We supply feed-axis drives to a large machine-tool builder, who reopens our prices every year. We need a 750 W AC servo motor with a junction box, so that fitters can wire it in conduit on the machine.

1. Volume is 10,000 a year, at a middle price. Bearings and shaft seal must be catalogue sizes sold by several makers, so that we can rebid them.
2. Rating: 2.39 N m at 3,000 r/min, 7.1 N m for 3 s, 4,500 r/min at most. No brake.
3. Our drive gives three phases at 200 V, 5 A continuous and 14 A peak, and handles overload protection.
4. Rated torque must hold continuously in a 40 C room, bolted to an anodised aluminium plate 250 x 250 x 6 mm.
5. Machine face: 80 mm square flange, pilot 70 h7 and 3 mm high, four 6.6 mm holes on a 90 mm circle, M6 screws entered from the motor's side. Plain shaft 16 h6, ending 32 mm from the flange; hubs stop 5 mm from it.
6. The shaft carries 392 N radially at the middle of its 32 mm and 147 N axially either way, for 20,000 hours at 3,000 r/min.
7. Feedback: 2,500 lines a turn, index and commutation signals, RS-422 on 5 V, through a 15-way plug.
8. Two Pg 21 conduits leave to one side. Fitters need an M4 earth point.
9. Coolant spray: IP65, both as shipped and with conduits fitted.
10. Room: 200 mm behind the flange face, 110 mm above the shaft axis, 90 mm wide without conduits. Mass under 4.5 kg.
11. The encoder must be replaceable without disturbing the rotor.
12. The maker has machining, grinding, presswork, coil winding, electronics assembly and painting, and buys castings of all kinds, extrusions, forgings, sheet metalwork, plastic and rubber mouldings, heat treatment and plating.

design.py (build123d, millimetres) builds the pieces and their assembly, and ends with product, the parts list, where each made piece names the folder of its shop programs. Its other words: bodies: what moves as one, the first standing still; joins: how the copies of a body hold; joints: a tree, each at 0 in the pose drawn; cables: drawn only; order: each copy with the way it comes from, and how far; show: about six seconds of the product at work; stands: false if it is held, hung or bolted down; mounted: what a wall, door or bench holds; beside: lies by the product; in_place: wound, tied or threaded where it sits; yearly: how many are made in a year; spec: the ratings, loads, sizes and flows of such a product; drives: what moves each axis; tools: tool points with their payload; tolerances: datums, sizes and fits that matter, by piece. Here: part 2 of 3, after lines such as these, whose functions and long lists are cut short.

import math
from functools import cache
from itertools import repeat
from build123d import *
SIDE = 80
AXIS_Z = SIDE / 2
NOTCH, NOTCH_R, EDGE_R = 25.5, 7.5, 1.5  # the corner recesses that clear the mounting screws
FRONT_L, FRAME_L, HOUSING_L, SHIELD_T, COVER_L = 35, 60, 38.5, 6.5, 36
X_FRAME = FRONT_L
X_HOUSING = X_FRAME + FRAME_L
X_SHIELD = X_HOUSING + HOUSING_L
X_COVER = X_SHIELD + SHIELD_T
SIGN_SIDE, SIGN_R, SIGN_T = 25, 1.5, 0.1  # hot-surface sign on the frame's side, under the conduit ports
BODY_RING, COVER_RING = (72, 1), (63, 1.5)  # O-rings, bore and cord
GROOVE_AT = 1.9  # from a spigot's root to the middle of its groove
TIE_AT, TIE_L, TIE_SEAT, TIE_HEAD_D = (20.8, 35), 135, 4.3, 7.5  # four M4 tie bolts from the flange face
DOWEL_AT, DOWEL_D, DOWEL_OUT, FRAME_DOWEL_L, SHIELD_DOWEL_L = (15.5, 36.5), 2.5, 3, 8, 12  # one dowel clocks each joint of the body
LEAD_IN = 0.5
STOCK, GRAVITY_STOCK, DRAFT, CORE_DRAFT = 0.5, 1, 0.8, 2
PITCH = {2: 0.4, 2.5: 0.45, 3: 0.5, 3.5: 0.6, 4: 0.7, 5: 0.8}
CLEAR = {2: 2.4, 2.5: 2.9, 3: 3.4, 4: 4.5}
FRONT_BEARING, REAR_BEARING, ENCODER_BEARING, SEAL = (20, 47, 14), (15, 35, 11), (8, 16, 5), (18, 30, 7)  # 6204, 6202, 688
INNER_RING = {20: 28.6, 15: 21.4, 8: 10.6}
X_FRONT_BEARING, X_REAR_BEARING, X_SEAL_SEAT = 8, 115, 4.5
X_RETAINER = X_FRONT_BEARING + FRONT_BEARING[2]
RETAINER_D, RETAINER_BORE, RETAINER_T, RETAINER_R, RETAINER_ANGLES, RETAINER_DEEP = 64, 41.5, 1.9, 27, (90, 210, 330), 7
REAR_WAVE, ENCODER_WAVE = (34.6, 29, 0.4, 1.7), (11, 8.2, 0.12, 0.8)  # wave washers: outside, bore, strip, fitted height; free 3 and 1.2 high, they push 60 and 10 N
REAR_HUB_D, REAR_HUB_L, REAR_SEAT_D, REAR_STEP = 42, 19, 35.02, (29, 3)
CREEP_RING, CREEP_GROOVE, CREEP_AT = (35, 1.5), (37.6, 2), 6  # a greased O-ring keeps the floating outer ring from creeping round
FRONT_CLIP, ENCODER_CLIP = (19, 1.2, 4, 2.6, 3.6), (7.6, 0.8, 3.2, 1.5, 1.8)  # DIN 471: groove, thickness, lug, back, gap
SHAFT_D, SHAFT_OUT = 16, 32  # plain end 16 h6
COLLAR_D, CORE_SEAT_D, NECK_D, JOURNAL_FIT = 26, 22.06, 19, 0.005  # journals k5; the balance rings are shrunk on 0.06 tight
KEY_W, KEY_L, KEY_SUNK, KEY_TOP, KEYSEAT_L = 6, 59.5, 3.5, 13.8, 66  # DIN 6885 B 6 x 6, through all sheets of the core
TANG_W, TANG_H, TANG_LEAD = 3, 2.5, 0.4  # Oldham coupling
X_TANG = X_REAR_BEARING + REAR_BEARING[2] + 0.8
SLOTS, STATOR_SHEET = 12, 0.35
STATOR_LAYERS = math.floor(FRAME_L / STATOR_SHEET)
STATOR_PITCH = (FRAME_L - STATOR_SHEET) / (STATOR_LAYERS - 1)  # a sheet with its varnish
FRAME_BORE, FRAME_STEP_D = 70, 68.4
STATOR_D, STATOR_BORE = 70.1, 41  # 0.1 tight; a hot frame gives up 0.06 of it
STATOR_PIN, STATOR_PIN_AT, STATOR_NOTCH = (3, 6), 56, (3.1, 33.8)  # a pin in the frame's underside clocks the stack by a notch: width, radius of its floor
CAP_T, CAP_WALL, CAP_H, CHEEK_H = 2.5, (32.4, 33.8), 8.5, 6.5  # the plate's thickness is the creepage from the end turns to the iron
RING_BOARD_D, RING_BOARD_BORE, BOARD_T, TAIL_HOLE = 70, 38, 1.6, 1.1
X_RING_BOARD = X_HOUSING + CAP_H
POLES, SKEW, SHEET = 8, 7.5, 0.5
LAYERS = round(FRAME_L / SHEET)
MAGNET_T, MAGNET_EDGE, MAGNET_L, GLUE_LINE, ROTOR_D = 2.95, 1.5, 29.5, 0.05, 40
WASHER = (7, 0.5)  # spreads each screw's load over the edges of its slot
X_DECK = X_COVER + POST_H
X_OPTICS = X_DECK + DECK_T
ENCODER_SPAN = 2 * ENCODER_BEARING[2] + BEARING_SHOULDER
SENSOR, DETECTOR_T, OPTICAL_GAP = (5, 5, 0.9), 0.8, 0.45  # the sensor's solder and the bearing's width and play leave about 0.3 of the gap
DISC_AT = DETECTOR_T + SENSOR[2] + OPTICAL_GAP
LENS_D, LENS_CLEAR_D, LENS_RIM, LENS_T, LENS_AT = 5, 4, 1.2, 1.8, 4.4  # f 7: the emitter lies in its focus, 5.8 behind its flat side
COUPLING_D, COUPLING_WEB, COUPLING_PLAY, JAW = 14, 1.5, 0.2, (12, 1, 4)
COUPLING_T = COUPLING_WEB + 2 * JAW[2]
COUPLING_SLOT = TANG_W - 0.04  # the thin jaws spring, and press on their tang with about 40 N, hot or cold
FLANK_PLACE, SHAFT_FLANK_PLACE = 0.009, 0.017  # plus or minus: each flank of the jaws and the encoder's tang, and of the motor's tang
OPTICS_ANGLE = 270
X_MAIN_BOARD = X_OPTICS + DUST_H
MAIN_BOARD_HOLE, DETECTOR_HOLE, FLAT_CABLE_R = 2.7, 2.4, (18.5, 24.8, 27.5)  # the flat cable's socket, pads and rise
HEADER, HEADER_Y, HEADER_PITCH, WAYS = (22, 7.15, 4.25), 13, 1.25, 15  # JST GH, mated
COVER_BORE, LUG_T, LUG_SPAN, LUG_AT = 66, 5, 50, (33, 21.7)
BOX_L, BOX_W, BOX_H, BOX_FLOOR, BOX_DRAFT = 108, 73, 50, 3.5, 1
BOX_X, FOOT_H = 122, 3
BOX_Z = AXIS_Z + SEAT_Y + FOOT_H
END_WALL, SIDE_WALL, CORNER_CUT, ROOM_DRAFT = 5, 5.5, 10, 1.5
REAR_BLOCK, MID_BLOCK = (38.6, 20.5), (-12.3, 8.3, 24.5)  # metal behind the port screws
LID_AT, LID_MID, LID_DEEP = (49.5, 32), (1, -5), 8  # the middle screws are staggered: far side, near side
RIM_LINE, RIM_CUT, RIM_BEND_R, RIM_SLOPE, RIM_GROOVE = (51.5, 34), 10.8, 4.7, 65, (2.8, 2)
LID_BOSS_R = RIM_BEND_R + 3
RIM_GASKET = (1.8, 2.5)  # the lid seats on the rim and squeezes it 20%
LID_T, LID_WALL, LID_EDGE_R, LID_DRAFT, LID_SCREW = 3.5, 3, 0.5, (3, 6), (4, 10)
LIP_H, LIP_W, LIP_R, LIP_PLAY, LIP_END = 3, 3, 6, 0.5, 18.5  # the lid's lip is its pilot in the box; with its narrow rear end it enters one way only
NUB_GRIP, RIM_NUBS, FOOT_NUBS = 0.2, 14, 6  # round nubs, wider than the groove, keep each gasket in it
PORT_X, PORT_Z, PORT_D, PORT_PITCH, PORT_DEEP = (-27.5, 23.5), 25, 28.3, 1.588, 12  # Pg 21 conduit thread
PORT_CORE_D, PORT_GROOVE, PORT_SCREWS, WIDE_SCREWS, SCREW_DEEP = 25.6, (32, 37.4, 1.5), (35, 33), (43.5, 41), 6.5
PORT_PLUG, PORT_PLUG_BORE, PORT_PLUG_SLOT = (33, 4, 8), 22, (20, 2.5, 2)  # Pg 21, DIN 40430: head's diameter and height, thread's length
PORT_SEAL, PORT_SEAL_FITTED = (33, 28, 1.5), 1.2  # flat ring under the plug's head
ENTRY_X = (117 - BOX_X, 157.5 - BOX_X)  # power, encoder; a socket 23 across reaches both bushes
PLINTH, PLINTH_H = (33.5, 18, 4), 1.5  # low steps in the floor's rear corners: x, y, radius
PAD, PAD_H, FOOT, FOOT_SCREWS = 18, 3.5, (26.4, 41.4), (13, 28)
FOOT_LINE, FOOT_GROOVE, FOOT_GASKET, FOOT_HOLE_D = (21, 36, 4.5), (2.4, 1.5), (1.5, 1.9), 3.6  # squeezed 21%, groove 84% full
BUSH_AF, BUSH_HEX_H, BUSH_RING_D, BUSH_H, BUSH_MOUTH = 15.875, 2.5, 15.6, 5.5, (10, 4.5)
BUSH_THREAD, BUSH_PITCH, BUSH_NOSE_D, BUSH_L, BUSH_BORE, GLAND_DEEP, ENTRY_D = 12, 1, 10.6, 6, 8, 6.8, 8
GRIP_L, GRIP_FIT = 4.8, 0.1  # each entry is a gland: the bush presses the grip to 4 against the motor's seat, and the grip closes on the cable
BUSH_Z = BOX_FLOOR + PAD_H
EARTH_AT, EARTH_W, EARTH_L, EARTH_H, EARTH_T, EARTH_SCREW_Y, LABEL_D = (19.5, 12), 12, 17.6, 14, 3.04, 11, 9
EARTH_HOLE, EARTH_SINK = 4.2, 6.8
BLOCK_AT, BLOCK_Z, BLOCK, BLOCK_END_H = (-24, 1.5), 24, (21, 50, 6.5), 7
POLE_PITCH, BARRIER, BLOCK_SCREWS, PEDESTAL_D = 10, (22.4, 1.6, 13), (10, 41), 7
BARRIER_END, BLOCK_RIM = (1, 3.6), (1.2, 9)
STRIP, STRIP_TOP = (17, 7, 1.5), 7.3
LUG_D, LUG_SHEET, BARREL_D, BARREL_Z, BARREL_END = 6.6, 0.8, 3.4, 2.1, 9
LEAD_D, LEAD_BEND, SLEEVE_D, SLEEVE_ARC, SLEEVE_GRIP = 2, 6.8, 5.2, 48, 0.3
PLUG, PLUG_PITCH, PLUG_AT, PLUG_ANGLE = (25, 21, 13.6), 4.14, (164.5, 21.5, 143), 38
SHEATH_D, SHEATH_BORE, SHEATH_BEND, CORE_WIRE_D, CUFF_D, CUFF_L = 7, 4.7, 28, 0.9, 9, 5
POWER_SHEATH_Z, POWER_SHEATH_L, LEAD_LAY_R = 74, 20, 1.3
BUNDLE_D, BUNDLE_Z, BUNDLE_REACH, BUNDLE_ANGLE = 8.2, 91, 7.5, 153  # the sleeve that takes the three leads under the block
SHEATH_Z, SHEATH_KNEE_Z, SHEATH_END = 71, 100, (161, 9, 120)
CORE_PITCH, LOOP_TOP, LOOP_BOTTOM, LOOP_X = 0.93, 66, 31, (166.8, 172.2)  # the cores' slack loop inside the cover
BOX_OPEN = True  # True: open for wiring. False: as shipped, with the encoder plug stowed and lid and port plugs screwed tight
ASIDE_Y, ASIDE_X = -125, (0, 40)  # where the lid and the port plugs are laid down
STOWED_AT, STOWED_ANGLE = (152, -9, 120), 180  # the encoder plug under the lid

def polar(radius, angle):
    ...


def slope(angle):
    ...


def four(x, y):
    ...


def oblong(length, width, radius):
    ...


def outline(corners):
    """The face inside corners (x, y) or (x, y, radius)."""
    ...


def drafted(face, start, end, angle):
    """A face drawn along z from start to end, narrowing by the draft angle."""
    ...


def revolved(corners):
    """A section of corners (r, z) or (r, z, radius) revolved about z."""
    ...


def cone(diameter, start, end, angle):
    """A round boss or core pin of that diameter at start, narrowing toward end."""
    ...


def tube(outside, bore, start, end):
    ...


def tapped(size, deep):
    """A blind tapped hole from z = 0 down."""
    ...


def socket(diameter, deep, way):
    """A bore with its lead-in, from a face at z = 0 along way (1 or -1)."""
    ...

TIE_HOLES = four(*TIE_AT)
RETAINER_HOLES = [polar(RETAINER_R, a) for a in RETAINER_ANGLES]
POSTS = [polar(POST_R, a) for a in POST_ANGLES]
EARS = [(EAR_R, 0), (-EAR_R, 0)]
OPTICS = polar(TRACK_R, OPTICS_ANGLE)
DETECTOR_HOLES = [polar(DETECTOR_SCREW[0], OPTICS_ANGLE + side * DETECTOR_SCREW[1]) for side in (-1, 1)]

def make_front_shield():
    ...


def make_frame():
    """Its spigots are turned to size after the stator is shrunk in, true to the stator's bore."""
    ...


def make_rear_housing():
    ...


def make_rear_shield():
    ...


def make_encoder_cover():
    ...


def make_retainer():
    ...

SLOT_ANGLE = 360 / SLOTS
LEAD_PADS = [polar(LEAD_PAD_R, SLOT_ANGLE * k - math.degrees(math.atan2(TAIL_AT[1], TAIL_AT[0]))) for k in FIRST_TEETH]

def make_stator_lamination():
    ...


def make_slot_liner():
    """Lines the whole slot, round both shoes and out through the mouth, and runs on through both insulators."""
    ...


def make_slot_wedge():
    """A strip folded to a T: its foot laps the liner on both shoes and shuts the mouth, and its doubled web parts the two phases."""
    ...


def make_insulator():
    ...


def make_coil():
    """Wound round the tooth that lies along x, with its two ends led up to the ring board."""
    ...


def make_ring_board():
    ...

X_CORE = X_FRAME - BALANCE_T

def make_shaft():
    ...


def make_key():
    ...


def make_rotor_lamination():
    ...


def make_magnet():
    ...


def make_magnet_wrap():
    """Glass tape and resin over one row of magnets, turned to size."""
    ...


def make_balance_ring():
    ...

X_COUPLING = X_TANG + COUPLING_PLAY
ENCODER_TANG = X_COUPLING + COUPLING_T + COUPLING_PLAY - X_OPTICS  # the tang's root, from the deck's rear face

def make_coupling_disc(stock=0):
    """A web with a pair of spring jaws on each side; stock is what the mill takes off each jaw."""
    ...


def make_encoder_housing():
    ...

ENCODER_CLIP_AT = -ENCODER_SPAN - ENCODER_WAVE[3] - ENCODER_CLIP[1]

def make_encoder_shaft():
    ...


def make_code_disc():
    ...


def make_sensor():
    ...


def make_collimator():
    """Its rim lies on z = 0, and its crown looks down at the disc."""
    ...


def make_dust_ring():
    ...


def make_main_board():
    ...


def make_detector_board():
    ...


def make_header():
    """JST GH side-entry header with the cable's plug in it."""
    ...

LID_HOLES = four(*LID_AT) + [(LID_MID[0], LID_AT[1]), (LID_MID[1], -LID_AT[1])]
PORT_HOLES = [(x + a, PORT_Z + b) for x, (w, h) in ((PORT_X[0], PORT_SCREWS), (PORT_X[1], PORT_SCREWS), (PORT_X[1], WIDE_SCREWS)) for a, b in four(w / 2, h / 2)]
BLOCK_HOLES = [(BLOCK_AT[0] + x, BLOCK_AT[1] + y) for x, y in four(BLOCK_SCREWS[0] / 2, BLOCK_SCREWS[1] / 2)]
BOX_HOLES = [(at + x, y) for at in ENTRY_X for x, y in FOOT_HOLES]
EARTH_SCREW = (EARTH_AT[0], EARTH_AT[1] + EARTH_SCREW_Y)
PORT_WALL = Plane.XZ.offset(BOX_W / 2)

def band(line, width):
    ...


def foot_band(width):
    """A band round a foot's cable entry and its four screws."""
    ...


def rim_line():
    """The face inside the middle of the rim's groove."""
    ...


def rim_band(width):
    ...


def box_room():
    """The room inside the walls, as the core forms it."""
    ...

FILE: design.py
@cache
def port_cores():
    """What the slide forms in the port wall: two ports and the ring grooves of their fittings."""
    inner, outer, deep = PORT_GROOVE
    with BuildPart() as cores:
        with Locations(PORT_WALL):
            with Locations(*[(x, PORT_Z) for x in PORT_X]):
                add(cone(PORT_CORE_D, 0, -PORT_DEEP, CORE_DRAFT))
                add(revolved([(inner / 2, 0), (inner / 2 + 0.15, -deep), (outer / 2 - 0.15, -deep), (outer / 2, 0)]))
    return cores.part


@cache
def junction_box_casting():
    top, lean = BOX_H + GRAVITY_STOCK, (BOX_H + GRAVITY_STOCK) * slope(BOX_DRAFT)
    walls = [(BOX_L / 2, -BOX_W / 2 - 2 * lean, 0), (BOX_L / 2, BOX_W / 2, 1.5), (-BOX_L / 2, BOX_W / 2, 1.5), (-BOX_L / 2, -BOX_W / 2 - 2 * lean, 0)]
    with BuildPart() as casting:
        add(drafted(outline(walls), top, 0, BOX_DRAFT))
        split(bisect_by=PORT_WALL, keep=Keep.BOTTOM)
        add(box_room(), mode=Mode.SUBTRACT)
        add(port_cores(), mode=Mode.SUBTRACT)
        with Locations(*[(x, 0) for x in ENTRY_X]):
            add(drafted(outline(oblong(*FOOT, 3)), 0, -FOOT_H - GRAVITY_STOCK, CORE_DRAFT))
            add(drafted(outline(oblong(PAD, PAD, 1.5)), BOX_FLOOR, BOX_FLOOR + PAD_H, 3))
            add(cone(BUSH_THREAD - BUSH_PITCH - 2 * GRAVITY_STOCK, BUSH_Z, -FOOT_H - GRAVITY_STOCK, 3), mode=Mode.SUBTRACT)
        x, y, radius = PLINTH
        for side in (-1, 1):
            plinth = [(x, side * y, radius), (BOX_L / 2 - 3, side * y), (BOX_L / 2 - 3, side * (BOX_W / 2 - 3)), (x, side * (BOX_W / 2 - 3))]
            add(drafted(outline(plinth[::side]), BOX_FLOOR, BOX_FLOOR + PLINTH_H, 10))
        with BuildSketch() as pedestal:
            SlotCenterToCenter(BLOCK_SCREWS[0], PEDESTAL_D + 1)
        with Locations(*[(BLOCK_AT[0], BLOCK_AT[1] + side * BLOCK_SCREWS[1] / 2) for side in (-1, 1)]):
            add(drafted(pedestal.face(), BOX_FLOOR, BLOCK_Z, ROOM_DRAFT))
        with Locations(EARTH_AT):
            add(drafted(outline(earth_corners(EARTH_W + 0.6, BOX_W / 2 - 3 - EARTH_AT[1])), BOX_FLOOR, EARTH_H, ROOM_DRAFT))
    return casting.part


def make_junction_box():
    groove = extrude(foot_band(FOOT_GROOVE[0]), amount=FOOT_GROOVE[1], dir=(0, 0, 1))
    with BuildPart() as box:
        add(junction_box_casting())
        split(bisect_by=Plane.XY.offset(BOX_H), keep=Keep.BOTTOM)
        split(bisect_by=Plane.XY.offset(-FOOT_H), keep=Keep.TOP)
        extrude(Plane.XY.offset(BOX_H) * rim_band(RIM_GROOVE[0]), amount=RIM_GROOVE[1], dir=(0, 0, -1), mode=Mode.SUBTRACT)
        with Locations(*[(x, 0, -FOOT_H) for x in ENTRY_X]):
            add(groove, mode=Mode.SUBTRACT)
        with Locations(*[(x, 0, BUSH_Z) for x in ENTRY_X]):
            CounterBoreHole((BUSH_THREAD - BUSH_PITCH) / 2, BUSH_THREAD / 2, GLAND_DEEP)
        with Locations(*BOX_HOLES):
            Hole(FOOT_HOLE_D / 2, BOX_FLOOR + 1)
        for places, level, size, deep in ((LID_HOLES, BOX_H, 4, LID_DEEP), (BLOCK_HOLES, BLOCK_Z, 3, SCREW_DEEP), ([EARTH_AT], EARTH_H, 4, LID_DEEP), ([EARTH_SCREW], EARTH_H, 3, SCREW_DEEP)):
            with Locations(*[(x, y, level) for x, y in places]):
                add(tapped(size, deep), mode=Mode.SUBTRACT)
        with Locations(PORT_WALL):
            with Locations(*[(x, PORT_Z) for x in PORT_X]):
                Hole(PORT_D / 2, PORT_DEEP)
            with Locations(*PORT_HOLES):
                add(tapped(3, SCREW_DEEP), mode=Mode.SUBTRACT)
    return box.part


def lip_face(grow=0):
    """The outline of the lid's lip, which fits between the end walls and the middle screws' bosses; grow widens it all round."""
    x, y = BOX_L / 2 - END_WALL - LIP_PLAY, LID_AT[1] - LID_BOSS_R - LIP_PLAY
    side = [(-x, -y), (MID_BLOCK[1], -y), (x, -LIP_END)]
    with BuildSketch() as sketch:
        add(outline([(a, b, LIP_R) for a, b in side] + [(a, -b, LIP_R) for a, b in reversed(side)]))
        if grow:
            offset(amount=grow)
    return sketch.face()


@cache
def lid_hollow():
    """The room inside the lip, as the die forms it."""
    with BuildPart() as hollow:
        add(drafted(lip_face(-LIP_W), -LIP_H, LID_T - LID_WALL, LID_DRAFT[1]))
        fillet(hollow.faces().sort_by(Axis.Z)[-1].edges(), EDGE_R)
    return hollow.part


@cache
def box_lid_casting():
    with BuildPart() as casting:
        add(drafted(outline(oblong(BOX_L, BOX_W, EDGE_R)), -STOCK, LID_T, LID_DRAFT[0]))
        fillet(casting.faces().sort_by(Axis.Z)[-1].edges(), LID_EDGE_R)
        add(drafted(lip_face(STOCK), -STOCK, -LIP_H, LID_DRAFT[0]))
        fillet(casting.faces().filter_by(Plane.XY).sort_by(Axis.Z)[1].inner_wires()[0].edges(), 2 * STOCK)
        add(lid_hollow(), mode=Mode.SUBTRACT)
    return casting.part


def make_box_lid():
    """Its sealing face lies on z = 0 and stays bare, so that the box's bare rim earths it."""
    with BuildPart() as lid:
        add(box_lid_casting())
        with BuildSketch():
            Rectangle(2 * BOX_L, 2 * BOX_W)
            add(lip_face(), mode=Mode.SUBTRACT)
        extrude(amount=-LIP_H, mode=Mode.SUBTRACT)
        chamfer(lid.faces().sort_by(Axis.Z)[0].outer_wire().edges(), LEAD_IN)
        with Locations(*LID_HOLES):
            Hole(CLEAR[LID_SCREW[0]] / 2)
    return lid.part


def gasket(line, section, groove, nubs):
    """A closed band along the line, with its nubs."""
    with BuildPart() as body:
        with BuildSketch():
            add(band(line, section[0]))
            with Locations(*[line.outer_wire().position_at((k + 0.5) / nubs) for k in range(nubs)]):
                Circle((groove[0] + NUB_GRIP) / 2)
        extrude(amount=section[1], dir=(0, 0, 1))
    return body.part


def make_rim_gasket():
    return gasket(rim_line(), RIM_GASKET, RIM_GROOVE, RIM_NUBS)


def make_foot_gasket():
    return gasket(outline(oblong(*FOOT_LINE)), FOOT_GASKET, FOOT_GROOVE, FOOT_NUBS)


def make_cable_bush():
    """The gland's pressure screw."""
    thread, nose, relief = BUSH_THREAD / 2, BUSH_NOSE_D / 2, 1.5 * BUSH_PITCH
    with BuildPart() as bush:
        with BuildSketch():
            RegularPolygon(BUSH_AF / 2, 6, major_radius=False)
        extrude(amount=BUSH_HEX_H)
        add(revolved([(0, BUSH_H), (BUSH_RING_D / 2 - 0.3, BUSH_H), (BUSH_RING_D / 2, BUSH_H - 0.3), (BUSH_RING_D / 2, 0), (nose, 0), (nose, -relief), (thread, -relief),
                      (thread, thread - nose - BUSH_L), (nose, -BUSH_L), (0, -BUSH_L)]))
        Hole(BUSH_BORE / 2)
        with Locations((0, 0, BUSH_H)):
            add(socket(*BUSH_MOUTH, -1), mode=Mode.SUBTRACT)
    return bush.part


def make_cable_grip():
    return tube(BUSH_THREAD - BUSH_PITCH + GRIP_FIT, SHEATH_D - GRIP_FIT, 0, GRIP_L)


def earth_corners(width, length):
    """Round about the earth screw's hole, square toward the wall."""
    return [(width / 2, length, 1.5), (-width / 2, length, 1.5), (-width / 2, -width / 2, width / 2), (width / 2, -width / 2, width / 2)]


def make_earth_tab():
    with BuildPart() as tab:
        extrude(outline(earth_corners(EARTH_W, EARTH_L)), amount=EARTH_T, dir=(0, 0, 1))
        Hole(EARTH_HOLE / 2)
        with Locations((0, EARTH_SCREW_Y, EARTH_T)):
            CounterSinkHole(CLEAR[3] / 2, EARTH_SINK / 2, counter_sink_angle=90)  # its screw lies under the label
    return tab.part


def make_earth_label():
    return tube(LABEL_D, 0, 0, 0.1)


def make_hot_sign():
    """A triangle about its middle, with its point up."""
    with BuildPart() as sign:
        extrude(outline([(*polar(SIGN_SIDE / math.sqrt(3), a), SIGN_R) for a in (90, 210, 330)]), amount=SIGN_T, dir=(0, 0, 1))
    return sign.part


# ---- Bought parts

POLE_Y = [POLE_PITCH * k for k in (-1, 0, 1)]
TERMINALS = [(-BLOCK_SCREWS[0] / 2, 0), (BLOCK_SCREWS[0] / 2, 0)]


def make_terminal_block():
    with BuildPart() as block:
        extrude(outline(oblong(*BLOCK[:2], 1.5)), amount=BLOCK[2], dir=(0, 0, 1))
        with GridLocations(0, POLE_PITCH, 1, 4):
            add(drafted(outline(oblong(*BARRIER[:2], 0.5)), 0, BARRIER[2], 0.5))
        with GridLocations(BARRIER[0] - BARRIER_END[0], POLE_PITCH, 2, 4):
            Box(*BARRIER_END, BARRIER[2], align=(Align.CENTER, Align.CENTER, Align.MIN))
        with GridLocations(BLOCK[0] - BLOCK_RIM[0], BLOCK_SCREWS[1] - 2, 2, 2):
            Box(BLOCK_RIM[0], POLE_PITCH - 2, BLOCK_RIM[1], align=(Align.CENTER, Align.CENTER, Align.MIN))
        with GridLocations(*BLOCK_SCREWS, 2, 2):
            Cylinder(3.6, BLOCK_END_H, align=(Align.CENTER, Align.CENTER, Align.MIN))
            Hole(CLEAR[3] / 2)
        with Locations(*[(0, y, STRIP_TOP) for y in POLE_Y]):
            Box(*STRIP, align=(Align.CENTER, Align.CENTER, Align.MAX), mode=Mode.SUBTRACT)
            with Locations(*TERMINALS):
                Hole(2, STRIP_TOP - 1.2)
    return block.part


def make_terminal_strip():
    with BuildPart() as strip:
        extrude(outline(oblong(*STRIP[:2], 0.8)), amount=STRIP[2], dir=(0, 0, -1))
        with Locations(*TERMINALS):
            Hole(3.5 / 2)
    return strip.part


def make_ring_lug():
    with BuildPart() as lug:
        with BuildSketch():
            Circle(LUG_D / 2)
            Rectangle(4.4, 3, align=(Align.MAX, Align.CENTER))
            Circle(3.7 / 2, mode=Mode.SUBTRACT)
        extrude(amount=LUG_SHEET)
        with BuildSketch(Plane.YZ.offset(-BARREL_END)):
            with Locations((0, BARREL_Z)):
                Circle(BARREL_D / 2)
                Circle(LEAD_D / 2 + 0.05, mode=Mode.SUBTRACT)
        extrude(amount=BARREL_END - 3.7)
    return lug.part


def make_lug_sleeve():
    """Over the lug's barrel and the start of the lead's bend; its origin is the barrel's end."""
    with BuildPart() as sleeve:
        with BuildSketch(Plane.YZ):
            Circle(SLEEVE_D / 2)
            Circle((BARREL_D - SLEEVE_GRIP) / 2, mode=Mode.SUBTRACT)
        extrude(amount=4.5)
        with BuildSketch(Plane.YZ):
            Circle(SLEEVE_D / 2)
            Circle(LEAD_D / 2 + 0.2, mode=Mode.SUBTRACT)
        revolve(axis=Axis((0, 0, -LEAD_BEND), (0, -1, 0)), revolution_arc=SLEEVE_ARC)
    return sleeve.part


CAVITIES = [(PLUG_PITCH * a, PLUG_PITCH * b) for b in (1, 0, -1) for a in (-2, -1, 0, 1, 2)]


def make_encoder_plug():
    """Fifteen-way cap housing; the wires enter at x = 0."""
    length, width, high = PLUG
    with BuildPart() as plug:
        Box(*PLUG, align=(Align.MIN, Align.CENTER, Align.CENTER))
        fillet(plug.edges().filter_by(Axis.X), 0.6)
        with Locations((length, 0, 0)):
            Box(9, width - 1.6, high - 1.6, align=(Align.MAX, Align.CENTER, Align.CENTER), mode=Mode.SUBTRACT)
        with Locations(*[(0, y, z) for y, z in CAVITIES]):
            Box(2 * length, 3.2, 3.2, mode=Mode.SUBTRACT)
        for side in (-1, 1):
            wing = [(3, -0.5), (3, 1.4), (14.5, 2.4), (14.5, 3.6), (17, 3.6), (21, 1.6), (21, 0.9), (14, 1.2), (5, 0.5), (5, -0.5)]
            extrude(outline([(x, side * (width / 2 + y)) for x, y in wing]), amount=3, both=True)  # latch
    return plug.part


SHEATH_START, SHEATH_KNEE = (Vector(BOX_X + ENTRY_X[1], 0, z) for z in (SHEATH_Z, SHEATH_KNEE_Z))


LEAD_LAY = [polar(LEAD_LAY_R, 240 - 120 * k) for k in range(3)]
UNDER_BLOCK = BOX_Z + BLOCK_Z + STRIP_TOP + BARREL_Z - 2 * LEAD_BEND


def make_power_sheath():
    """The power cable's jacket, which fills the room between its three leads."""
    with BuildPart() as sheath:
        add(tube(SHEATH_D, 0, 0, POWER_SHEATH_L))
        with Locations(*LEAD_LAY):
            Hole(LEAD_D / 2)
    return sheath.part


def make_bundle_sleeve():
    rise = UNDER_BLOCK - BUNDLE_Z
    with BuildPart() as sleeve:
        with BuildLine():
            FilletPolyline((0, 0, 0), (0, 0, rise), (*polar(BUNDLE_REACH, BUNDLE_ANGLE), rise), radius=LEAD_BEND)
        with BuildSketch():
            Circle(BUNDLE_D / 2)
            Circle((SHEATH_D - GRIP_FIT) / 2, mode=Mode.SUBTRACT)
        sweep()
    return sleeve.part


def make_encoder_sheath():
    """The encoder cable's jacket and braid, tight on its cores."""
    with BuildPart() as sheath:
        with BuildLine():
            FilletPolyline((0, 0, 0), SHEATH_KNEE - SHEATH_START, Vector(SHEATH_END) - SHEATH_START, radius=SHEATH_BEND)
        with BuildSketch():
            Circle(SHEATH_D / 2)
            Circle(SHEATH_BORE / 2, mode=Mode.SUBTRACT)
        sweep()
    return sheath.part


def make_cable_cuff():
    return tube(CUFF_D, SHEATH_D, -CUFF_L, 0)


def make_port_plug():
    """Pg 21 blanking plug; its head's underside is at z = 0."""
    (head, high, length), crest = PORT_PLUG, PORT_D / 2
    with BuildPart() as plug:
        add(revolved([(0, 0), (PORT_PLUG_BORE / 2, 0, 1), (PORT_PLUG_BORE / 2, -length), (crest - 1, -length), (crest, 1 - length), (crest, 0), (head / 2, 0), (head / 2, high, 1), (0, high)]))
        with Locations((0, 0, high)):
            Box(*PORT_PLUG_SLOT, align=(Align.CENTER, Align.CENTER, Align.MAX), mode=Mode.SUBTRACT)
    return plug.part


def make_port_seal():
    return tube(*PORT_SEAL[:2], -PORT_SEAL[2], 0)


def make_cap_screw(size, length):
    """ISO 4762."""
    head, key = {3: (5.5, 2.5), 4: (7, 3)}[size]
    with BuildPart() as screw:
        add(revolved([(0, -length), (0.38 * size, -length), (size / 2, 0.12 * size - length), (size / 2, 0), (head / 2, 0), (head / 2, 0.9 * size), (0.45 * head, size), (0, size)]))
        with BuildSketch(Plane.XY.offset(size)):
            RegularPolygon(key / 2, 6, major_radius=False)
        extrude(amount=-0.55 * size, mode=Mode.SUBTRACT)
    return screw.part


def make_sems_screw(size, length):
    """ISO 4762 with a captive washer, whose underside is at z = 0."""
    with BuildPart() as screw:
        add(tube(WASHER[0], 0, 0, WASHER[1]))
        with Locations((0, 0, WASHER[1])):
            add(make_cap_screw(size, length))
    return screw.part


def make_dowel(diameter, length):
    """ISO 2338."""
    with BuildPart() as dowel:
        Cylinder(diameter / 2, length, align=(Align.CENTER, Align.CENTER, Align.MIN))
        chamfer(dowel.edges().filter_by(GeomType.CIRCLE), 0.1 * diameter)
    return dowel.part


def make_pan_screw(size, length):
    """ISO 7045."""
    head, high = {2: (4, 1.6), 2.5: (5, 2.1), 3: (5.6, 2.4), 3.5: (7, 2.6)}[size]
    with BuildPart() as screw:
        add(revolved([(0, -length), (0.38 * size, -length), (size / 2, 0.12 * size - length), (size / 2, 0), (head / 2, 0), (head / 2, high, 0.58 * high), (0, high)]))
        with Locations((0, 0, high)):
            with PolarLocations(0, 2, 45, 180):
                Box(0.6 * head, 0.13 * head, 1.2 * high, mode=Mode.SUBTRACT)
    return screw.part


def make_countersunk_screw(size, length):
    """ISO 10642."""
    with BuildPart() as screw:
        add(revolved([(0, -length), (0.4 * size, -length), (size / 2, 0.1 * size - length), (size / 2, -0.62 * size), (1.12 * size, 0), (0, 0)]))
        with BuildSketch():
            RegularPolygon(size / 3, 6, major_radius=False)
        extrude(amount=-0.44 * size, mode=Mode.SUBTRACT)
    return screw.part


def ball_track(bearing, play=0):
    bore, outside, width = bearing
    with BuildPart() as track:
        with Locations((0, 0, width / 2)):
            Torus((outside + bore) / 4, 0.14 * (outside - bore) + play)
    return track.part


def make_inner_ring(bearing):
    bore, _, width = bearing
    with BuildPart() as ring:
        add(tube(INNER_RING[bore], bore, 0, width))
        add(ball_track(bearing, 0.02), mode=Mode.SUBTRACT)
    return ring.part


def make_outer_ring(bearing):
    """With the row of balls and both seals."""
    bore, outside, width = bearing
    inner, land, r = INNER_RING[bore] / 2 + 0.1, outside / 2 - 0.11 * (outside - bore), outside / 2
    with BuildPart() as ring:
        add(revolved([(inner, 0.3), (land, 0.3), (land, 0), (r, 0, 0.5), (r, width, 0.5), (land, width), (land, width - 0.3), (inner, width - 0.3)]))
        add(ball_track(bearing))
    return ring.part


def make_shaft_seal():
    r, h, w = SEAL[0] / 2, (SEAL[1] - SEAL[0]) / 2, SEAL[2]
    ring = [(0.93, 0), (1, 0.1), (1, 0.9), (0.93, 1), (0.76, 1), (0.72, 0.95), (0.72, 0.28)]
    lip = [(0.3, 0.28), (0.25, 0.42), (0.3, 0.56), (0.3, 0.76), (0.36, 0.8), (0.36, 0.88), (0.3, 0.95), (0.23, 0.95), (0, 0.72), (0.205, 0.28), (0.22, 0)]
    return revolved([(r + a * h, b * w) for a, b in ring] + [(r + a * w, b * w) for a, b in lip])


def make_o_ring(bore, cord):
    with BuildPart() as ring:
        Torus((bore + cord) / 2, cord / 2)
    return ring.part


def make_circlip(groove, thick, lug, back, gap):
    inner = groove / 2
    with BuildPart() as ring:
        with BuildSketch():
            with Locations((0, 0.2 * back)):
                Circle(inner + 0.8 * back)
            with Locations((0, -0.6 * inner)):
                Rectangle(gap + 1.8 * lug, inner + lug, align=(Align.CENTER, Align.MAX))
            Circle(inner + lug, mode=Mode.INTERSECT)
            Circle(inner, mode=Mode.SUBTRACT)
            Rectangle(gap, groove + lug, align=(Align.CENTER, Align.MAX), mode=Mode.SUBTRACT)
            with Locations(*[(side * (gap + 0.9 * lug) / 2, -inner - 0.3 * lug) for side in (-1, 1)]):
                Circle(0.2 * lug, mode=Mode.SUBTRACT)
        extrude(amount=thick)
    return ring.part


def make_wave_washer(outside, bore, thick, high):
    wave = (high - thick) / 2
    rims = [Edge.make_spline([(*polar(d / 2, a), wave + wave * math.cos(math.radians(3 * a))) for a in range(0, 360, 10)], periodic=True) for d in (bore, outside)]
    with BuildPart() as washer:
        extrude(Face.make_surface_from_curves(*rims), amount=thick, dir=(0, 0, 1))
    return washer.part


# ---- Places


def on_axis(station, place=(0, 0), turn=0, flip=False):
    """At a station along the motor; flip turns a piece over to face the front."""
    return Plane(origin=(station, 0, AXIS_Z), x_dir=(0, 1, 0), z_dir=(1, 0, 0)).location * Pos(*place) * Rot(0, 0, turn) * Rot(0, 180 * flip, 0)


def in_box(x, y, z):
    return Pos(BOX_X + x, y, BOX_Z + z)

def on_pole(y, x=0, z=0):
    return in_box(BLOCK_AT[0] + x, BLOCK_AT[1] + y, BLOCK_Z + STRIP_TOP + z)


SCREW_X = TERMINALS[0][0]
ROWS = [(X_FRAME, SKEW / 2), (X_FRAME + FRAME_L / 2, -SKEW / 2)]
if BOX_OPEN:
    PLUG_PLACE = Location(PLUG_AT, (0, 0, PLUG_ANGLE))
    LID_PLACE, LID_SCREW_Z = Pos(BOX_X, ASIDE_Y, LIP_H), LID_SCREW[1] - LIP_H
    PORT_PLACES, PORT_WAY = [Pos(x, ASIDE_Y, PORT_PLUG[2]) for x in ASIDE_X], [0, 0, 1]
else:
    PLUG_PLACE = Location(STOWED_AT, (0, 0, STOWED_ANGLE))
    LID_PLACE, LID_SCREW_Z = in_box(0, 0, BOX_H), LID_T
    PORT_PLACES, PORT_WAY = [in_box(0, 0, 0) * PORT_WALL.location * Pos(x, PORT_Z, PORT_SEAL_FITTED) for x in PORT_X], [0, -1, 0]
SHEATH_WAY = (Vector(SHEATH_END) - SHEATH_KNEE).normalized()
CUFF_PLACE = Plane(origin=SHEATH_END, z_dir=SHEATH_WAY).location

if __name__ == "__main__":
    stator_lamination, rotor_lamination, magnet, wrap = make_stator_lamination(), make_rotor_lamination(), make_magnet(), make_magnet_wrap()
    liner, wedge, insulator, coil, balance_ring = make_slot_liner(), make_slot_wedge(), make_insulator(), make_coil(), make_balance_ring()
    bush, grip, foot_gasket, body_ring = make_cable_bush(), make_cable_grip(), make_foot_gasket(), make_o_ring(*BODY_RING)
    strip, lug, sleeve, terminal_screw = make_terminal_strip(), make_ring_lug(), make_lug_sleeve(), make_pan_screw(3.5, 6)
    tie_bolt, m3x10, m3x12 = (make_cap_screw(*size) for size in ((4, TIE_L), (3, 10), (3, 12)))
    retainer_screw, board_screw, detector_screw = (make_pan_screw(*size) for size in ((3, 8), (2.5, 16), (2, 4)))
    encoder_screw, frame_dowel = make_sems_screw(3, 8), make_dowel(DOWEL_D, FRAME_DOWEL_L)
    lid_screw, port_plug, port_seal = make_cap_screw(*LID_SCREW), make_port_plug(), make_port_seal()
    small_inner, small_outer = make_inner_ring(ENCODER_BEARING), make_outer_ring(ENCODER_BEARING)
    small_bearings = [on_axis(X_OPTICS - ENCODER_BEARING[2]), on_axis(X_OPTICS - ENCODER_SPAN)]
    assembly = Compound(children=[
        on_axis(0) * make_front_shield(),  # Front shield-1
        on_axis(X_FRAME) * make_frame(),  # Frame-1
        on_axis(X_HOUSING) * make_rear_housing(),  # Rear housing-1
        on_axis(X_SHIELD) * make_rear_shield(),  # Rear shield-1
        on_axis(X_COVER) * make_encoder_cover(),  # Encoder cover-1
        *[on_axis(TIE_SEAT, at, flip=True) * tie_bolt for at in TIE_HOLES],  # Tie bolt
        *[on_axis(X_COVER + LUG_T, at) * m3x10 for at in four(*LUG_AT)],  # Cover screw
        *[on_axis(x, DOWEL_AT) * frame_dowel for x in (X_FRAME - DOWEL_OUT, X_HOUSING + DOWEL_OUT - FRAME_DOWEL_L)],  # Frame dowel
        on_axis(X_SHIELD + (SHIELD_T - SHIELD_DOWEL_L) / 2, DOWEL_AT) * make_dowel(DOWEL_D, SHIELD_DOWEL_L),  # Shield dowel-1
        Pos(X_FRAME + STATOR_PIN_AT, 0, 0) * make_dowel(*STATOR_PIN),  # Stator pin-1
        Plane(origin=(X_FRAME + FRAME_L / 2, -SIDE / 2, AXIS_Z), x_dir=(1, 0, 0), z_dir=(0, -1, 0)).location * make_hot_sign(),  # Hot sign-1
        *[on_axis(x) * body_ring for x in (X_FRAME - GROOVE_AT, X_HOUSING + GROOVE_AT, X_SHIELD - GROOVE_AT)],  # Body O-ring
        on_axis(X_COVER + GROOVE_AT) * make_o_ring(*COVER_RING),  # Cover O-ring-1
        on_axis(X_SEAL_SEAT, flip=True) * make_shaft_seal(),  # Shaft seal-1
        on_axis(X_FRONT_BEARING) * make_outer_ring(FRONT_BEARING),  # Front bearing outer-1
        on_axis(X_FRONT_BEARING) * make_inner_ring(FRONT_BEARING),  # Front bearing inner-1
        on_axis(X_REAR_BEARING) * make_outer_ring(REAR_BEARING),  # Rear bearing outer-1
        on_axis(X_REAR_BEARING) * make_inner_ring(REAR_BEARING),  # Rear bearing inner-1
        on_axis(X_REAR_BEARING + REAR_BEARING[2]) * make_wave_washer(*REAR_WAVE),  # Wave washer-1
        on_axis(X_SHIELD - REAR_HUB_L + CREEP_AT) * make_o_ring(*CREEP_RING),  # Bearing O-ring-1
        on_axis(X_RETAINER) * make_retainer(),  # Bearing retainer-1
        *[on_axis(X_RETAINER + RETAINER_T, at) * retainer_screw for at in RETAINER_HOLES],  # Retainer screw
        *[on_axis(X_FRAME + STATOR_PITCH * k) * stator_lamination for k in range(STATOR_LAYERS)],  # Stator lamination
        *[on_axis(X_FRAME - CAP_T, turn=SLOT_ANGLE * (k + 0.5)) * liner for k in range(SLOTS)],  # Slot liner
        *[on_axis(X_FRAME - CAP_T, turn=SLOT_ANGLE * (k + 0.5)) * wedge for k in range(SLOTS)],  # Slot wedge
        *[place * insulator for place in (on_axis(X_FRAME, flip=True), on_axis(X_HOUSING))],  # Insulator
        *[on_axis(X_FRAME + FRAME_L / 2, turn=SLOT_ANGLE * k) * coil for k in range(SLOTS)],  # Stator coil
        on_axis(X_RING_BOARD) * make_ring_board(),  # Ring board-1
        on_axis(0) * make_shaft(),  # Shaft-1
        on_axis(X_FRONT_BEARING - FRONT_CLIP[1]) * make_circlip(*FRONT_CLIP),  # Shaft circlip-1
        on_axis(X_FRAME + FRAME_L / 2, (0, CORE_SEAT_D / 2 - KEY_SUNK)) * make_key(),  # Rotor key-1
        *[on_axis(X_FRAME + SHEET * (k + (k >= LAYERS / 2)), flip=k >= LAYERS / 2) * rotor_lamination for k in range(LAYERS)],  # Rotor lamination
        *[on_axis(x) * balance_ring for x in (X_CORE, X_HOUSING)],  # Balance ring
        *[on_axis(x + (FRAME_L / 2 - MAGNET_L) / 2, turn=turn + 360 * k / POLES) * magnet for x, turn in ROWS for k in range(POLES)],  # Rotor magnet
        *[on_axis(x, turn=turn) * wrap for x, turn in ROWS],  # Magnet wrap
        on_axis(X_COUPLING) * make_coupling_disc(),  # Coupling disc-1
        on_axis(X_DECK) * make_encoder_housing(),  # Encoder housing-1
        on_axis(X_OPTICS) * make_encoder_shaft(),  # Encoder shaft-1
        *[place * small_outer for place in small_bearings],  # Encoder bearing outer
        *[place * small_inner for place in small_bearings],  # Encoder bearing inner
        on_axis(X_OPTICS - ENCODER_SPAN - ENCODER_WAVE[3]) * make_wave_washer(*ENCODER_WAVE),  # Encoder wave washer-1
        on_axis(X_OPTICS + ENCODER_CLIP_AT) * make_circlip(*ENCODER_CLIP),  # Encoder circlip-1
        on_axis(X_OPTICS + DISC_AT) * make_code_disc(),  # Code disc-1
        on_axis(X_OPTICS) * make_detector_board(),  # Detector board-1
        on_axis(X_OPTICS + DETECTOR_T, OPTICS) * make_sensor(),  # Opto sensor-1
        *[on_axis(X_OPTICS + DETECTOR_T, at) * detector_screw for at in DETECTOR_HOLES],  # Detector screw
        on_axis(X_OPTICS) * make_dust_ring(),  # Dust ring-1
        on_axis(X_OPTICS + LENS_AT, OPTICS) * make_collimator(),  # Collimator lens-1
        on_axis(X_MAIN_BOARD) * make_main_board(),  # Encoder board-1
        on_axis(X_MAIN_BOARD + BOARD_T, (0, HEADER_Y)) * make_header(),  # Encoder header-1
        *[on_axis(X_MAIN_BOARD + BOARD_T, at) * board_screw for at in EARS],  # Board screw
        *[on_axis(X_OPTICS, at) * encoder_screw for at in POSTS],  # Encoder screw
        in_box(0, 0, 0) * make_junction_box(),  # Junction box-1
        *[in_box(x, 0, FOOT_GROOVE[1] - FOOT_GASKET[1] - FOOT_H) * foot_gasket for x in ENTRY_X],  # Foot gasket
        *[in_box(x, y, BOX_FLOOR) * m3x12 for x, y in BOX_HOLES],  # Box screw
        *[in_box(x, 0, BUSH_Z) * bush for x in ENTRY_X],  # Cable bush
        *[in_box(x, 0, -FOOT_H) * grip for x in ENTRY_X],  # Cable grip
        in_box(0, 0, BOX_H - RIM_GROOVE[1]) * make_rim_gasket(),  # Rim gasket-1
        in_box(*EARTH_AT, EARTH_H) * make_earth_tab(),  # Earth tab-1
        in_box(*EARTH_SCREW, EARTH_H + EARTH_T - 0.04) * make_countersunk_screw(3, 8),  # Earth tab screw-1
        in_box(*EARTH_SCREW, EARTH_H + EARTH_T) * make_earth_label(),  # Earth label-1
        in_box(*BLOCK_AT, BLOCK_Z) * make_terminal_block(),  # Terminal block-1
        *[in_box(x, y, BLOCK_Z + BLOCK_END_H) * m3x12 for x, y in BLOCK_HOLES],  # Block screw
        *[on_pole(y) * strip for y in POLE_Y],  # Terminal strip
        *[on_pole(y, SCREW_X) * lug for y in POLE_Y],  # Ring lug
        *[on_pole(y, SCREW_X, LUG_SHEET) * terminal_screw for y in POLE_Y],  # Terminal screw
        on_pole(POLE_Y[0], SCREW_X - BARREL_END, BARREL_Z) * sleeve,  # Red sleeve-1
        on_pole(POLE_Y[1], SCREW_X - BARREL_END, BARREL_Z) * sleeve,  # White sleeve-1
        on_pole(POLE_Y[2], SCREW_X - BARREL_END, BARREL_Z) * sleeve,  # Black sleeve-1
        Pos(BOX_X + ENTRY_X[0], 0, POWER_SHEATH_Z) * make_power_sheath(),  # Power sheath-1
        Pos(BOX_X + ENTRY_X[0], 0, BUNDLE_Z) * make_bundle_sleeve(),  # Bundle sleeve-1
        Pos(SHEATH_START) * make_encoder_sheath(),  # Encoder sheath-1
        CUFF_PLACE * make_cable_cuff(),  # Cable cuff-1
        PLUG_PLACE * make_encoder_plug(),  # Encoder plug-1
        LID_PLACE * make_box_lid(),  # Box lid-1
        *[LID_PLACE * Pos(x, y, LID_SCREW_Z) * lid_screw for x, y in LID_HOLES],  # Lid screw
        *[place * port_plug for place in PORT_PLACES],  # Port plug
        *[place * port_seal for place in PORT_PLACES],  # Port seal
    ])


def copies(piece, count, first=1):
    return [f"{piece}-{k}" for k in range(first, first + count)]


def lead(diameter, finish, corners, bends):
    """A cable along straight runs between corners, bent to its radius at each."""
    points = [Vector(corner) for corner in corners]
    ways = [(b - a).normalized() for a, b in zip(points, points[1:])]
    through = [(points[0], ways[0])]
    for point, before, after, bend in zip(points[1:], ways, ways[1:], bends):
        reach = bend * slope(before.get_angle(after) / 2)
        through += [(point - before * reach, before), (point + after * reach, after)]
    through.append((points[-1], ways[-1]))
    through = [p for p, q in zip(through, through[1:]) if (p[0] - q[0]).length > 0.3] + through[-1:]
    return {"d": diameter, "finish": finish, "through": [["stator", [round(v, 2) for v in point], [round(v, 3) for v in way]] for point, way in through]}


def spot(station, place):
    return on_axis(station, place).position


def power_cables():
    """Three leads from the ring board, up through their sheath and sleeve, under the terminal block and round to their lugs."""
    entry, way, cables = Vector(BOX_X + ENTRY_X[0], 0, 0), Vector(*polar(1, BUNDLE_ANGLE)), []
    for k, (pad, y, place) in enumerate(zip(LEAD_PADS, POLE_Y, LEAD_LAY)):
        start, lay = spot(X_RING_BOARD + BOARD_T, pad), Vector(place)
        turn = Vector(entry.X - 4 + 3 * k, start.Y, start.Z)
        climb = [(turn.X - 1, 17 + 2 * k, AXIS_Z + 20 + 2 * k)] * (k < 2)
        barrel = on_pole(y, SCREW_X - BARREL_END, BARREL_Z).position
        loop, knee = barrel.X - LEAD_BEND, entry + lay + Vector(0, 0, UNDER_BLOCK - lay.dot(way))
        in_motor = [start, turn, *climb, entry + lay + Vector(0, 0, POWER_SHEATH_Z - 8 + k)]
        in_the_box = [knee, knee + way * (BUNDLE_REACH + 5), (loop + 13, barrel.Y, UNDER_BLOCK), (loop, barrel.Y, UNDER_BLOCK), (loop, barrel.Y, barrel.Z), barrel + Vector(4, 0, 0)]
        cables.append(lead(LEAD_D, "black rubber", in_motor + in_the_box, repeat(LEAD_BEND)))
    return cables


WIRE_COLOURS = ["red", "black", "grey", "yellow", "white", "orange", "white", "brown", "yellow", "violet", "white", "blue", "orange", "green", "yellow"]


def encoder_cables():
    """Fifteen cores from the header, round their slack loop and through their sheath, to the plug; and the flat cable between the two boards."""
    cables, ways, (near, far) = [], Vector(0, 0, 1) + SHEATH_WAY, LOOP_X
    bend = 3 * CORE_WIRE_D
    for k, (colour, (y, z)) in enumerate(zip(WIRE_COLOURS, reversed(CAVITIES))):
        column, row = -y / PLUG_PITCH, z / PLUG_PITCH
        lay = Vector(polar(2 * CORE_PITCH, row * (90 - 30 * column)) if row else (CORE_PITCH * column, 0))
        pin = spot(X_MAIN_BOARD + BOARD_T + HEADER[2] / 2, (HEADER_PITCH * (k - WAYS // 2), HEADER_Y - HEADER[1] / 2 + 2))
        slack = [pin, pin - Vector(0, 0, 3), (near, pin.Y, pin.Z - 7), (near, pin.Y, LOOP_BOTTOM), (far, pin.Y, LOOP_BOTTOM), (far, pin.Y, LOOP_TOP + lay.X)]
        entry = Vector(SHEATH_START.X, 0, LOOP_TOP + lay.X) + lay
        knee = SHEATH_KNEE + lay - Vector(0, 0, lay.dot(ways) / ways.Z)
        mouth = knee + SHEATH_WAY * ((Vector(SHEATH_END) - knee).dot(SHEATH_WAY) + 2)
        fan = [(PLUG_PLACE * Pos(at, y, z)).position for at in (-8 - lay.Y, 6)]
        cables.append(lead(CORE_WIRE_D, f"{colour} plastic", [*slack, entry, knee, mouth, *fan], [10, 10, *[bend] * 4, SHEATH_BEND, 4, 5]))
    socket_at, pads, rise = (polar(radius, OPTICS_ANGLE) for radius in FLAT_CABLE_R)
    level, top = X_OPTICS + DETECTOR_T + 0.2, X_MAIN_BOARD + BOARD_T + 0.8
    return cables + [lead(0.3, "white plastic", [spot(level, pads), spot(level, rise), spot(top, rise), spot(top, socket_at)], [1.5, 1.5])]


def made(folder, material, finish, **more):
    return {"folder": folder, "material": material, "finish": finish, **more}


def bought(name, material, finish, grams, **more):
    return {"bought": name, "material": material, "finish": finish, "grams": grams, **more}


def thread(male, size, pitch, start, end):
    return {"male": male, "d": size, "pitch": pitch, "from": list(start), "to": list(end)}


def sized(diameter, station, size):
    """The tolerance of a round face about the piece's z."""
    return {"at": [diameter / 2, 0, station], "size": size}


def flanks(width, angle, station, place=FLANK_PLACE):
    """The tolerance of both faces of a tang or slot, which look along that angle."""
    return [{"at": [*(round(v, 3) for v in polar(side * width / 2, angle)), round(station, 3)], "place": place} for side in (-1, 1)]


def put(names, way=None, travel=None):
    step = {"put": [names] if isinstance(names, str) else names}
    return {**step, "from": way, "travel": travel} if way else step


FRONT, REAR, UP, DOWN = [-1, 0, 0], [1, 0, 0], [0, 0, 1], [0, 0, -1]
BLACK, CASTING, GRAVITY_CASTING, ELECTRICAL = "black paint", "aluminium A380", "aluminium A356", "electrical steel M400-50A"
STATOR_STEEL = "electrical steel M270-35A"
BARRIER_BLOCK = "barrier terminal block, 3 poles, 10 mm pitch, M3.5, 300 V 20 A"
STATOR_STACK, ROTOR_STACK = copies("Stator lamination", STATOR_LAYERS), copies("Rotor lamination", LAYERS)
COILS, MAGNETS, SLEEVES = copies("Stator coil", SLOTS), copies("Rotor magnet", 2 * POLES), ["Red sleeve-1", "White sleeve-1", "Black sleeve-1"]
SHAFT_END = [-SHAFT_OUT, 0, AXIS_Z]
LID_SCREWS, PORT_PLUGS, PORT_SEALS = copies("Lid screw", len(LID_HOLES)), copies("Port plug", len(PORT_X)), copies("Port seal", len(PORT_X))

product = {
    "name": "AC servo motor with junction box",
    "yearly": 10000,
    "pieces": {
        "Front shield": made("front_shield", CASTING, BLACK),
        "Frame": made("frame", "aluminium 6063-T6", BLACK),
        "Rear housing": made("rear_housing", CASTING, BLACK),
        "Rear shield": made("rear_shield", CASTING, BLACK),
        "Encoder cover": made("encoder_cover", GRAVITY_CASTING, BLACK),
        "Bearing retainer": made("retainer", "steel DC01", "zinc steel"),
        "Stator lamination": made("stator_lamination", STATOR_STEEL, "grey steel"),
        "Insulator": made("insulator", "PBT-GF30 V0", "black plastic"),
        "Ring board": made("ring_board", "FR4", "green plastic"),
        "Shaft": made("shaft", "steel C45", "bright steel"),
        "Rotor lamination": made("rotor_lamination", ELECTRICAL, "grey steel"),
        "Balance ring": made("balance_ring", "brass C360", "brass"),
        "Coupling disc": made("coupling_disc", "PPS-GF40", "brown plastic"),
        "Encoder housing": made("encoder_housing", CASTING, "aluminium"),
        "Encoder shaft": made("encoder_shaft", "stainless steel 303", "stainless steel"),
        "Dust ring": made("dust_ring", "PBT-GF30 V0", "black plastic"),
        "Detector board": made("detector_board", "FR4", "green plastic"),
        "Encoder board": made("encoder_board", "FR4", "green plastic"),
        "Junction box": made("junction_box", GRAVITY_CASTING, BLACK, threads=[thread(False, BUSH_THREAD, BUSH_PITCH, (x, 0, BUSH_Z), (x, 0, BUSH_Z - GLAND_DEEP)) for x in ENTRY_X]),
        "Box lid": made("box_lid", CASTING, BLACK),
        "Rim gasket": made("rim_gasket", "rubber NBR", "black rubber"),
        "Foot gasket": made("foot_gasket", "rubber NBR", "black rubber"),
        "Cable bush": made("cable_bush", "brass C360", "nickel", threads=[thread(True, BUSH_THREAD, BUSH_PITCH, (0, 0, -1.5 * BUSH_PITCH), (0, 0, -BUSH_L))]),
        "Cable grip": made("cable_grip", "rubber NBR", "black rubber"),
        "Earth tab": made("earth_tab", "brass C260", "nickel"),
        "Slot liner": bought("aramid paper slot liner 0.18 mm, class H", "aramid paper", "#e8dcb8 plastic", 0.4),
        "Slot wedge": bought("aramid paper slot wedge and phase separator 0.25 mm, class H", "aramid paper", "#d8c898 plastic", 0.4),
        "Stator coil": bought("enamelled copper winding wire 0.75 mm, class H, 39 turns", "copper", "copper", 23.5),
        "Rotor magnet": bought("NdFeB arc magnet N42SH, 12 x 3 x 29.5", "NdFeB", "nickel", 7.1),
        "Magnet wrap": bought("glass banding tape with epoxy resin", "glass fibre", "#d9d2a8 plastic", 4),
        "Rotor key": bought("parallel key DIN6885 B 6 x 6, cut to 59.5, steel C45", "steel C45", "bright steel", 16.8),
        # the rotor's bearings are 6204-2RZ and 6202-2RZ, greased for life, whose seals don't rub
        "Front bearing outer": {"bought": "BEARING 6204", "seals": "2RZ"},
        "Front bearing inner": {"bought": "BEARING 6204", "seals": "2RZ"},
        "Rear bearing outer": {"bought": "BEARING 6202", "seals": "2RZ"},
        "Rear bearing inner": {"bought": "BEARING 6202", "seals": "2RZ"},
        "Encoder bearing outer": {"bought": "BEARING 688"},
        "Encoder bearing inner": {"bought": "BEARING 688"},
        "Wave washer": bought("wave spring washer for bearing 6202, 34.6 x 29 x 0.4, free height 3, 60 N at 1.7", "spring steel", "bright steel", 0.9, flexible=True),
        "Encoder wave washer": bought("wave spring washer 8.2 x 11 x 0.12, for 8 mm shaft, 10 N", "spring steel", "bright steel", 0.04, flexible=True),
        "Shaft circlip": bought("shaft circlip DIN 471 20 x 1.2, groove 19 x 1.3", "spring steel", "blackened spring steel", 1.3, flexible=True),
        "Encoder circlip": bought("shaft circlip DIN 471 8 x 0.8, groove 7.6 x 0.9", "spring steel", "blackened spring steel", 0.2, flexible=True),
        "Shaft seal": bought("rotary shaft seal 18 x 30 x 7, type A, fkm", "rubber", "black rubber", 7.4),
        "Body O-ring": {"bought": "ORING 72x1"},
        "Cover O-ring": {"bought": "ORING 63x1.5"},
        "Bearing O-ring": {"bought": "ORING 35x1.5"},
        "Frame dowel": {"bought": "ISO2338 2.5x8"},
        "Shield dowel": {"bought": "ISO2338 2.5x12"},
        "Stator pin": {"bought": "ISO2338 3x6"},
        "Code disc": bought("glass code disc 33 x 8 x 1 for iC-PT3325H, 2500 lines, index and 8-pole commutation tracks, chrome on the sensor's side", "glass", "clear", 2),
        "Opto sensor": bought("iC-PT3325H phased-array opto-ASIC with amplifiers, comparators and push-pull outputs ABZ UVW, oQFN32 5 x 5", "epoxy", "black plastic", 0.06),
        "Collimator lens": bought("moulded aspheric collimator lens 5 x 1.8, f 7", "glass", "clear", 0.07),
        "Encoder header": bought("JST GH header SM15B-GHS-TB with plug GHR-15V-S", "nylon", "white plastic", 0.8),
        "Terminal block": bought(BARRIER_BLOCK, "PBT-GF30 V0", "black plastic", 12),
        "Terminal strip": bought(BARRIER_BLOCK, "brass", "nickel", 1.3, threads=[thread(False, 3.5, PITCH[3.5], (x, y, 0), (x, y, -STRIP[2])) for x, y in TERMINALS]),
        "Terminal screw": bought("pan head terminal screw M3.5x6, cross recess", "steel", "nickel", 1, threads=[thread(True, 3.5, PITCH[3.5], (0, 0, 0), (0, 0, -6))]),
        "Ring lug": bought("crimp ring terminal M3.5, 0.5-1.5 mm2", "copper", "tin", 0.5),
        "Red sleeve": bought("soft PVC terminal sleeve, red", "TPE", "#c8283c plastic", 0.2),
        "White sleeve": bought("soft PVC terminal sleeve, white", "TPE", "#ece4cc plastic", 0.2),
        "Black sleeve": bought("soft PVC terminal sleeve, black", "TPE", "black plastic", 0.2),
        "Earth label": bought("self-adhesive earth label 9 mm", "PET", "#d8b828 plastic", 0.01),
        "Hot sign": bought("self-adhesive hot-surface sign ISO 7010 W017, side 25, polyester, 150 C", "PET", "#d8b828 plastic", 0.04),
        "Power sheath": bought("filled jacket of a silicone cable 3 x 0.75 mm2, 7 mm, 180 C, stripped to 20 long", "silicone", "black rubber", 0.7),
        "Bundle sleeve": bought("silicone sleeving 8.2 x 6.9, 16 long", "silicone", "black rubber", 0.3),
        "Encoder sheath": bought("jacket and braid of an encoder cable, 7 pairs and drain wire, 7 mm, stripped to 51 long", "TPE", "black plastic", 1.6),
        "Cable cuff": bought("heat-shrink cuff 9 mm, adhesive lined", "TPE", "#3a3c40 plastic", 0.2),
        "Encoder plug": bought("Mini-Universal MATE-N-LOK cap housing, 15 ways, with pin contacts", "nylon", "#e6e8e0 plastic", 6),
        "Port plug": bought("blanking plug Pg 21, slotted head 33, IP68 on its sealing ring", "PA6-GF30 V0", "black plastic", 7, threads=[thread(True, PORT_D, PORT_PITCH, (0, 0, 0), (0, 0, -PORT_PLUG[2]))]),
        "Port seal": bought("flat sealing ring Pg 21, 28 x 33 x 1.5, NBR", "rubber NBR", "black rubber", 0.4),
        "Lid screw": {"bought": "ISO4762 M4x10", "finish": "blackened steel"},
        # all screws but the terminals' and the lid's are set with threadlocker, which is no join here
        "Tie bolt": bought(f"motor tie bolt M4x{TIE_L}, hexagon socket head, class 8.8", "steel", "blackened steel", 14, threads=[thread(True, 4, PITCH[4], (0, 0, 20 - TIE_L), (0, 0, -TIE_L))]),
        "Cover screw": {"bought": "ISO4762 M3x10", "finish": "blackened steel"},
        "Retainer screw": {"bought": "ISO7045 M3x8", "lock": "thread lock, medium strength"},
        "Encoder screw": bought("socket cap screw M3x8 with captive washer 7 x 0.5, ISO 10644", "steel", "blackened steel", 0.9, threads=[thread(True, 3, PITCH[3], (0, 0, 0), (0, 0, WASHER[1] - 8))]),
        "Detector screw": {"bought": "ISO7045 M2x4"},
        "Board screw": {"bought": "ISO7045 M2.5x16"},
        "Box screw": {"bought": "ISO4762 M3x12", "finish": "blackened steel"},
        "Block screw": {"bought": "ISO4762 M3x12", "finish": "blackened steel"},
        "Earth tab screw": {"bought": "ISO10642 M3x8"},
    },
    "bodies": {
        "stator": ["Front shield-1"],
        "rotor": ["Shaft-1", "Shaft circlip-1", "Rotor key-1", "Front bearing inner-1", "Rear bearing inner-1", *ROTOR_STACK, *MAGNETS, *copies("Balance ring", 2), *copies("Magnet wrap", 2),
                  "Coupling disc-1", "Encoder shaft-1", "Encoder wave washer-1", "Encoder circlip-1", "Code disc-1", *copies("Encoder bearing inner", 2)],
    },
    "joins": [
        # both stacks are bonded by the varnish on their sheets
        *[[a, b, "glue"] for stack in (STATOR_STACK, ROTOR_STACK) for a, b in zip(stack, stack[1:])],
        [STATOR_STACK[0], "Frame-1", "press"],
        [ROTOR_STACK[0], "Shaft-1", "glue"],
        *[[pin, "Frame-1", "press"] for pin in ("Stator pin-1", *copies("Frame dowel", 2))],
        ["Shield dowel-1", "Rear shield-1", "press"],
        # the impregnating varnish fixes liners, wedges, insulators and coils, and the ring board on its wall and pegs
        ["Ring board-1", "Insulator-2", "glue"],
        *[[wedge, liner, "glue"] for wedge, liner in zip(copies("Slot wedge", SLOTS), copies("Slot liner", SLOTS))],
        ["Insulator-1", STATOR_STACK[0], "glue"],
        ["Insulator-2", STATOR_STACK[-1], "glue"],
        *[[coil, "Insulator-2", "glue"] for coil in COILS],
        *[[liner, coil, "glue"] for liner, coil in zip(copies("Slot liner", SLOTS), COILS)],
        *[[coil, "Ring board-1", "solder"] for coil in COILS],
        *[[MAGNETS[POLES * row], ROTOR_STACK[LAYERS // 4 + LAYERS // 2 * row], "glue"] for row in (0, 1)],
        *[[magnet, f"Magnet wrap-{1 + k // POLES}", "glue"] for k, magnet in enumerate(MAGNETS)],
        *[[ring, "Shaft-1", "press"] for ring in (*copies("Balance ring", 2), "Front bearing inner-1", "Rear bearing inner-1")],
        ["Encoder bearing inner-1", "Encoder shaft-1", "press"],
        ["Encoder bearing inner-2", "Encoder shaft-1", "glue"],
        *[[ring, "Encoder housing-1", "glue"] for ring in copies("Encoder bearing outer", 2)],
        ["Shaft seal-1", "Front shield-1", "press"],
        ["Code disc-1", "Encoder shaft-1", "glue"],  # centred optically, with its index, where track U begins, in line with the tang
        ["Opto sensor-1", "Detector board-1", "solder"],
        ["Collimator lens-1", "Dust ring-1", "glue"],
        ["Encoder header-1", "Encoder board-1", "solder"],
        *[[seal, "Junction box-1", "press"] for seal in ("Rim gasket-1", *copies("Foot gasket", 2), *copies("Cable grip", 2))],
        ["Bundle sleeve-1", "Power sheath-1", "press"],
        ["Power sheath-1", "Cable grip-1", "press"],
        ["Encoder sheath-1", "Cable grip-2", "press"],
        ["Cable cuff-1", "Encoder sheath-1", "glue"],
        *[[sleeve, lug, "press"] for sleeve, lug in zip(SLEEVES, copies("Ring lug", 3))],
        *[[strip, "Terminal block-1", "press"] for strip in copies("Terminal strip", 3)],
        ["Earth label-1", "Earth tab-1", "glue"],
        ["Hot sign-1", "Frame-1", "glue"],
        *[[seal, plug, "press"] for seal, plug in zip(PORT_SEALS, PORT_PLUGS)],
    ],
    "tolerances": {
        "Frame": {"features": [sized(FRAME_BORE, FRAME_L / 2, "JS7")]},
        "Stator lamination": {"features": [sized(STATOR_D, STATOR_SHEET / 2, [-0.02, 0.07])]},
        # the journals' bands are 20 k5 and 15 k5
        "Shaft": {"features": [sized(FRONT_BEARING[0] + JOURNAL_FIT, X_FRONT_BEARING + FRONT_BEARING[2] / 2, [-0.003, 0.006]),
                               sized(REAR_BEARING[0] + JOURNAL_FIT, X_REAR_BEARING + REAR_BEARING[2] / 2, [-0.004, 0.004]),
                               *flanks(TANG_W, 0, X_TANG + TANG_H / 2, SHAFT_FLANK_PLACE)]},
        "Encoder shaft": {"features": flanks(TANG_W, 90, ENCODER_TANG - TANG_H / 2)},
        "Coupling disc": {"features": flanks(COUPLING_SLOT, 0, JAW[2] / 2) + flanks(COUPLING_SLOT, 90, COUPLING_T - JAW[2] / 2)},
    },
    "joints": [{"name": "shaft", "type": "hinge", "on": "stator", "moves": "rotor", "at": [0, 0, AXIS_Z], "axis": FRONT}],

    # 0.6 N m an ampere: 4 A rated and 12.5 A peak; a hot motor needs 155 V for peak torque at 3000 r/min, and 180 V for rated torque at 4500
    # On an anodised 250 x 250 x 6 aluminium plate in a 40 C room, rated torque takes 4.3 A; the frame reaches about 97 C, the winding 118 C, the encoder 88 C and its main board 99 C.
    "drives": [{"joint": "shaft", "by": [COILS[0], MAGNETS[0]], "rated": 2.39, "peak": 7.1, "speed": 27000, "brake": False}],
    # the payload is the 392 N that a pulley or pinion may put on the shaft
    "tools": [{"on": "Shaft-1", "at": SHAFT_END, "payload_kg": 40}],
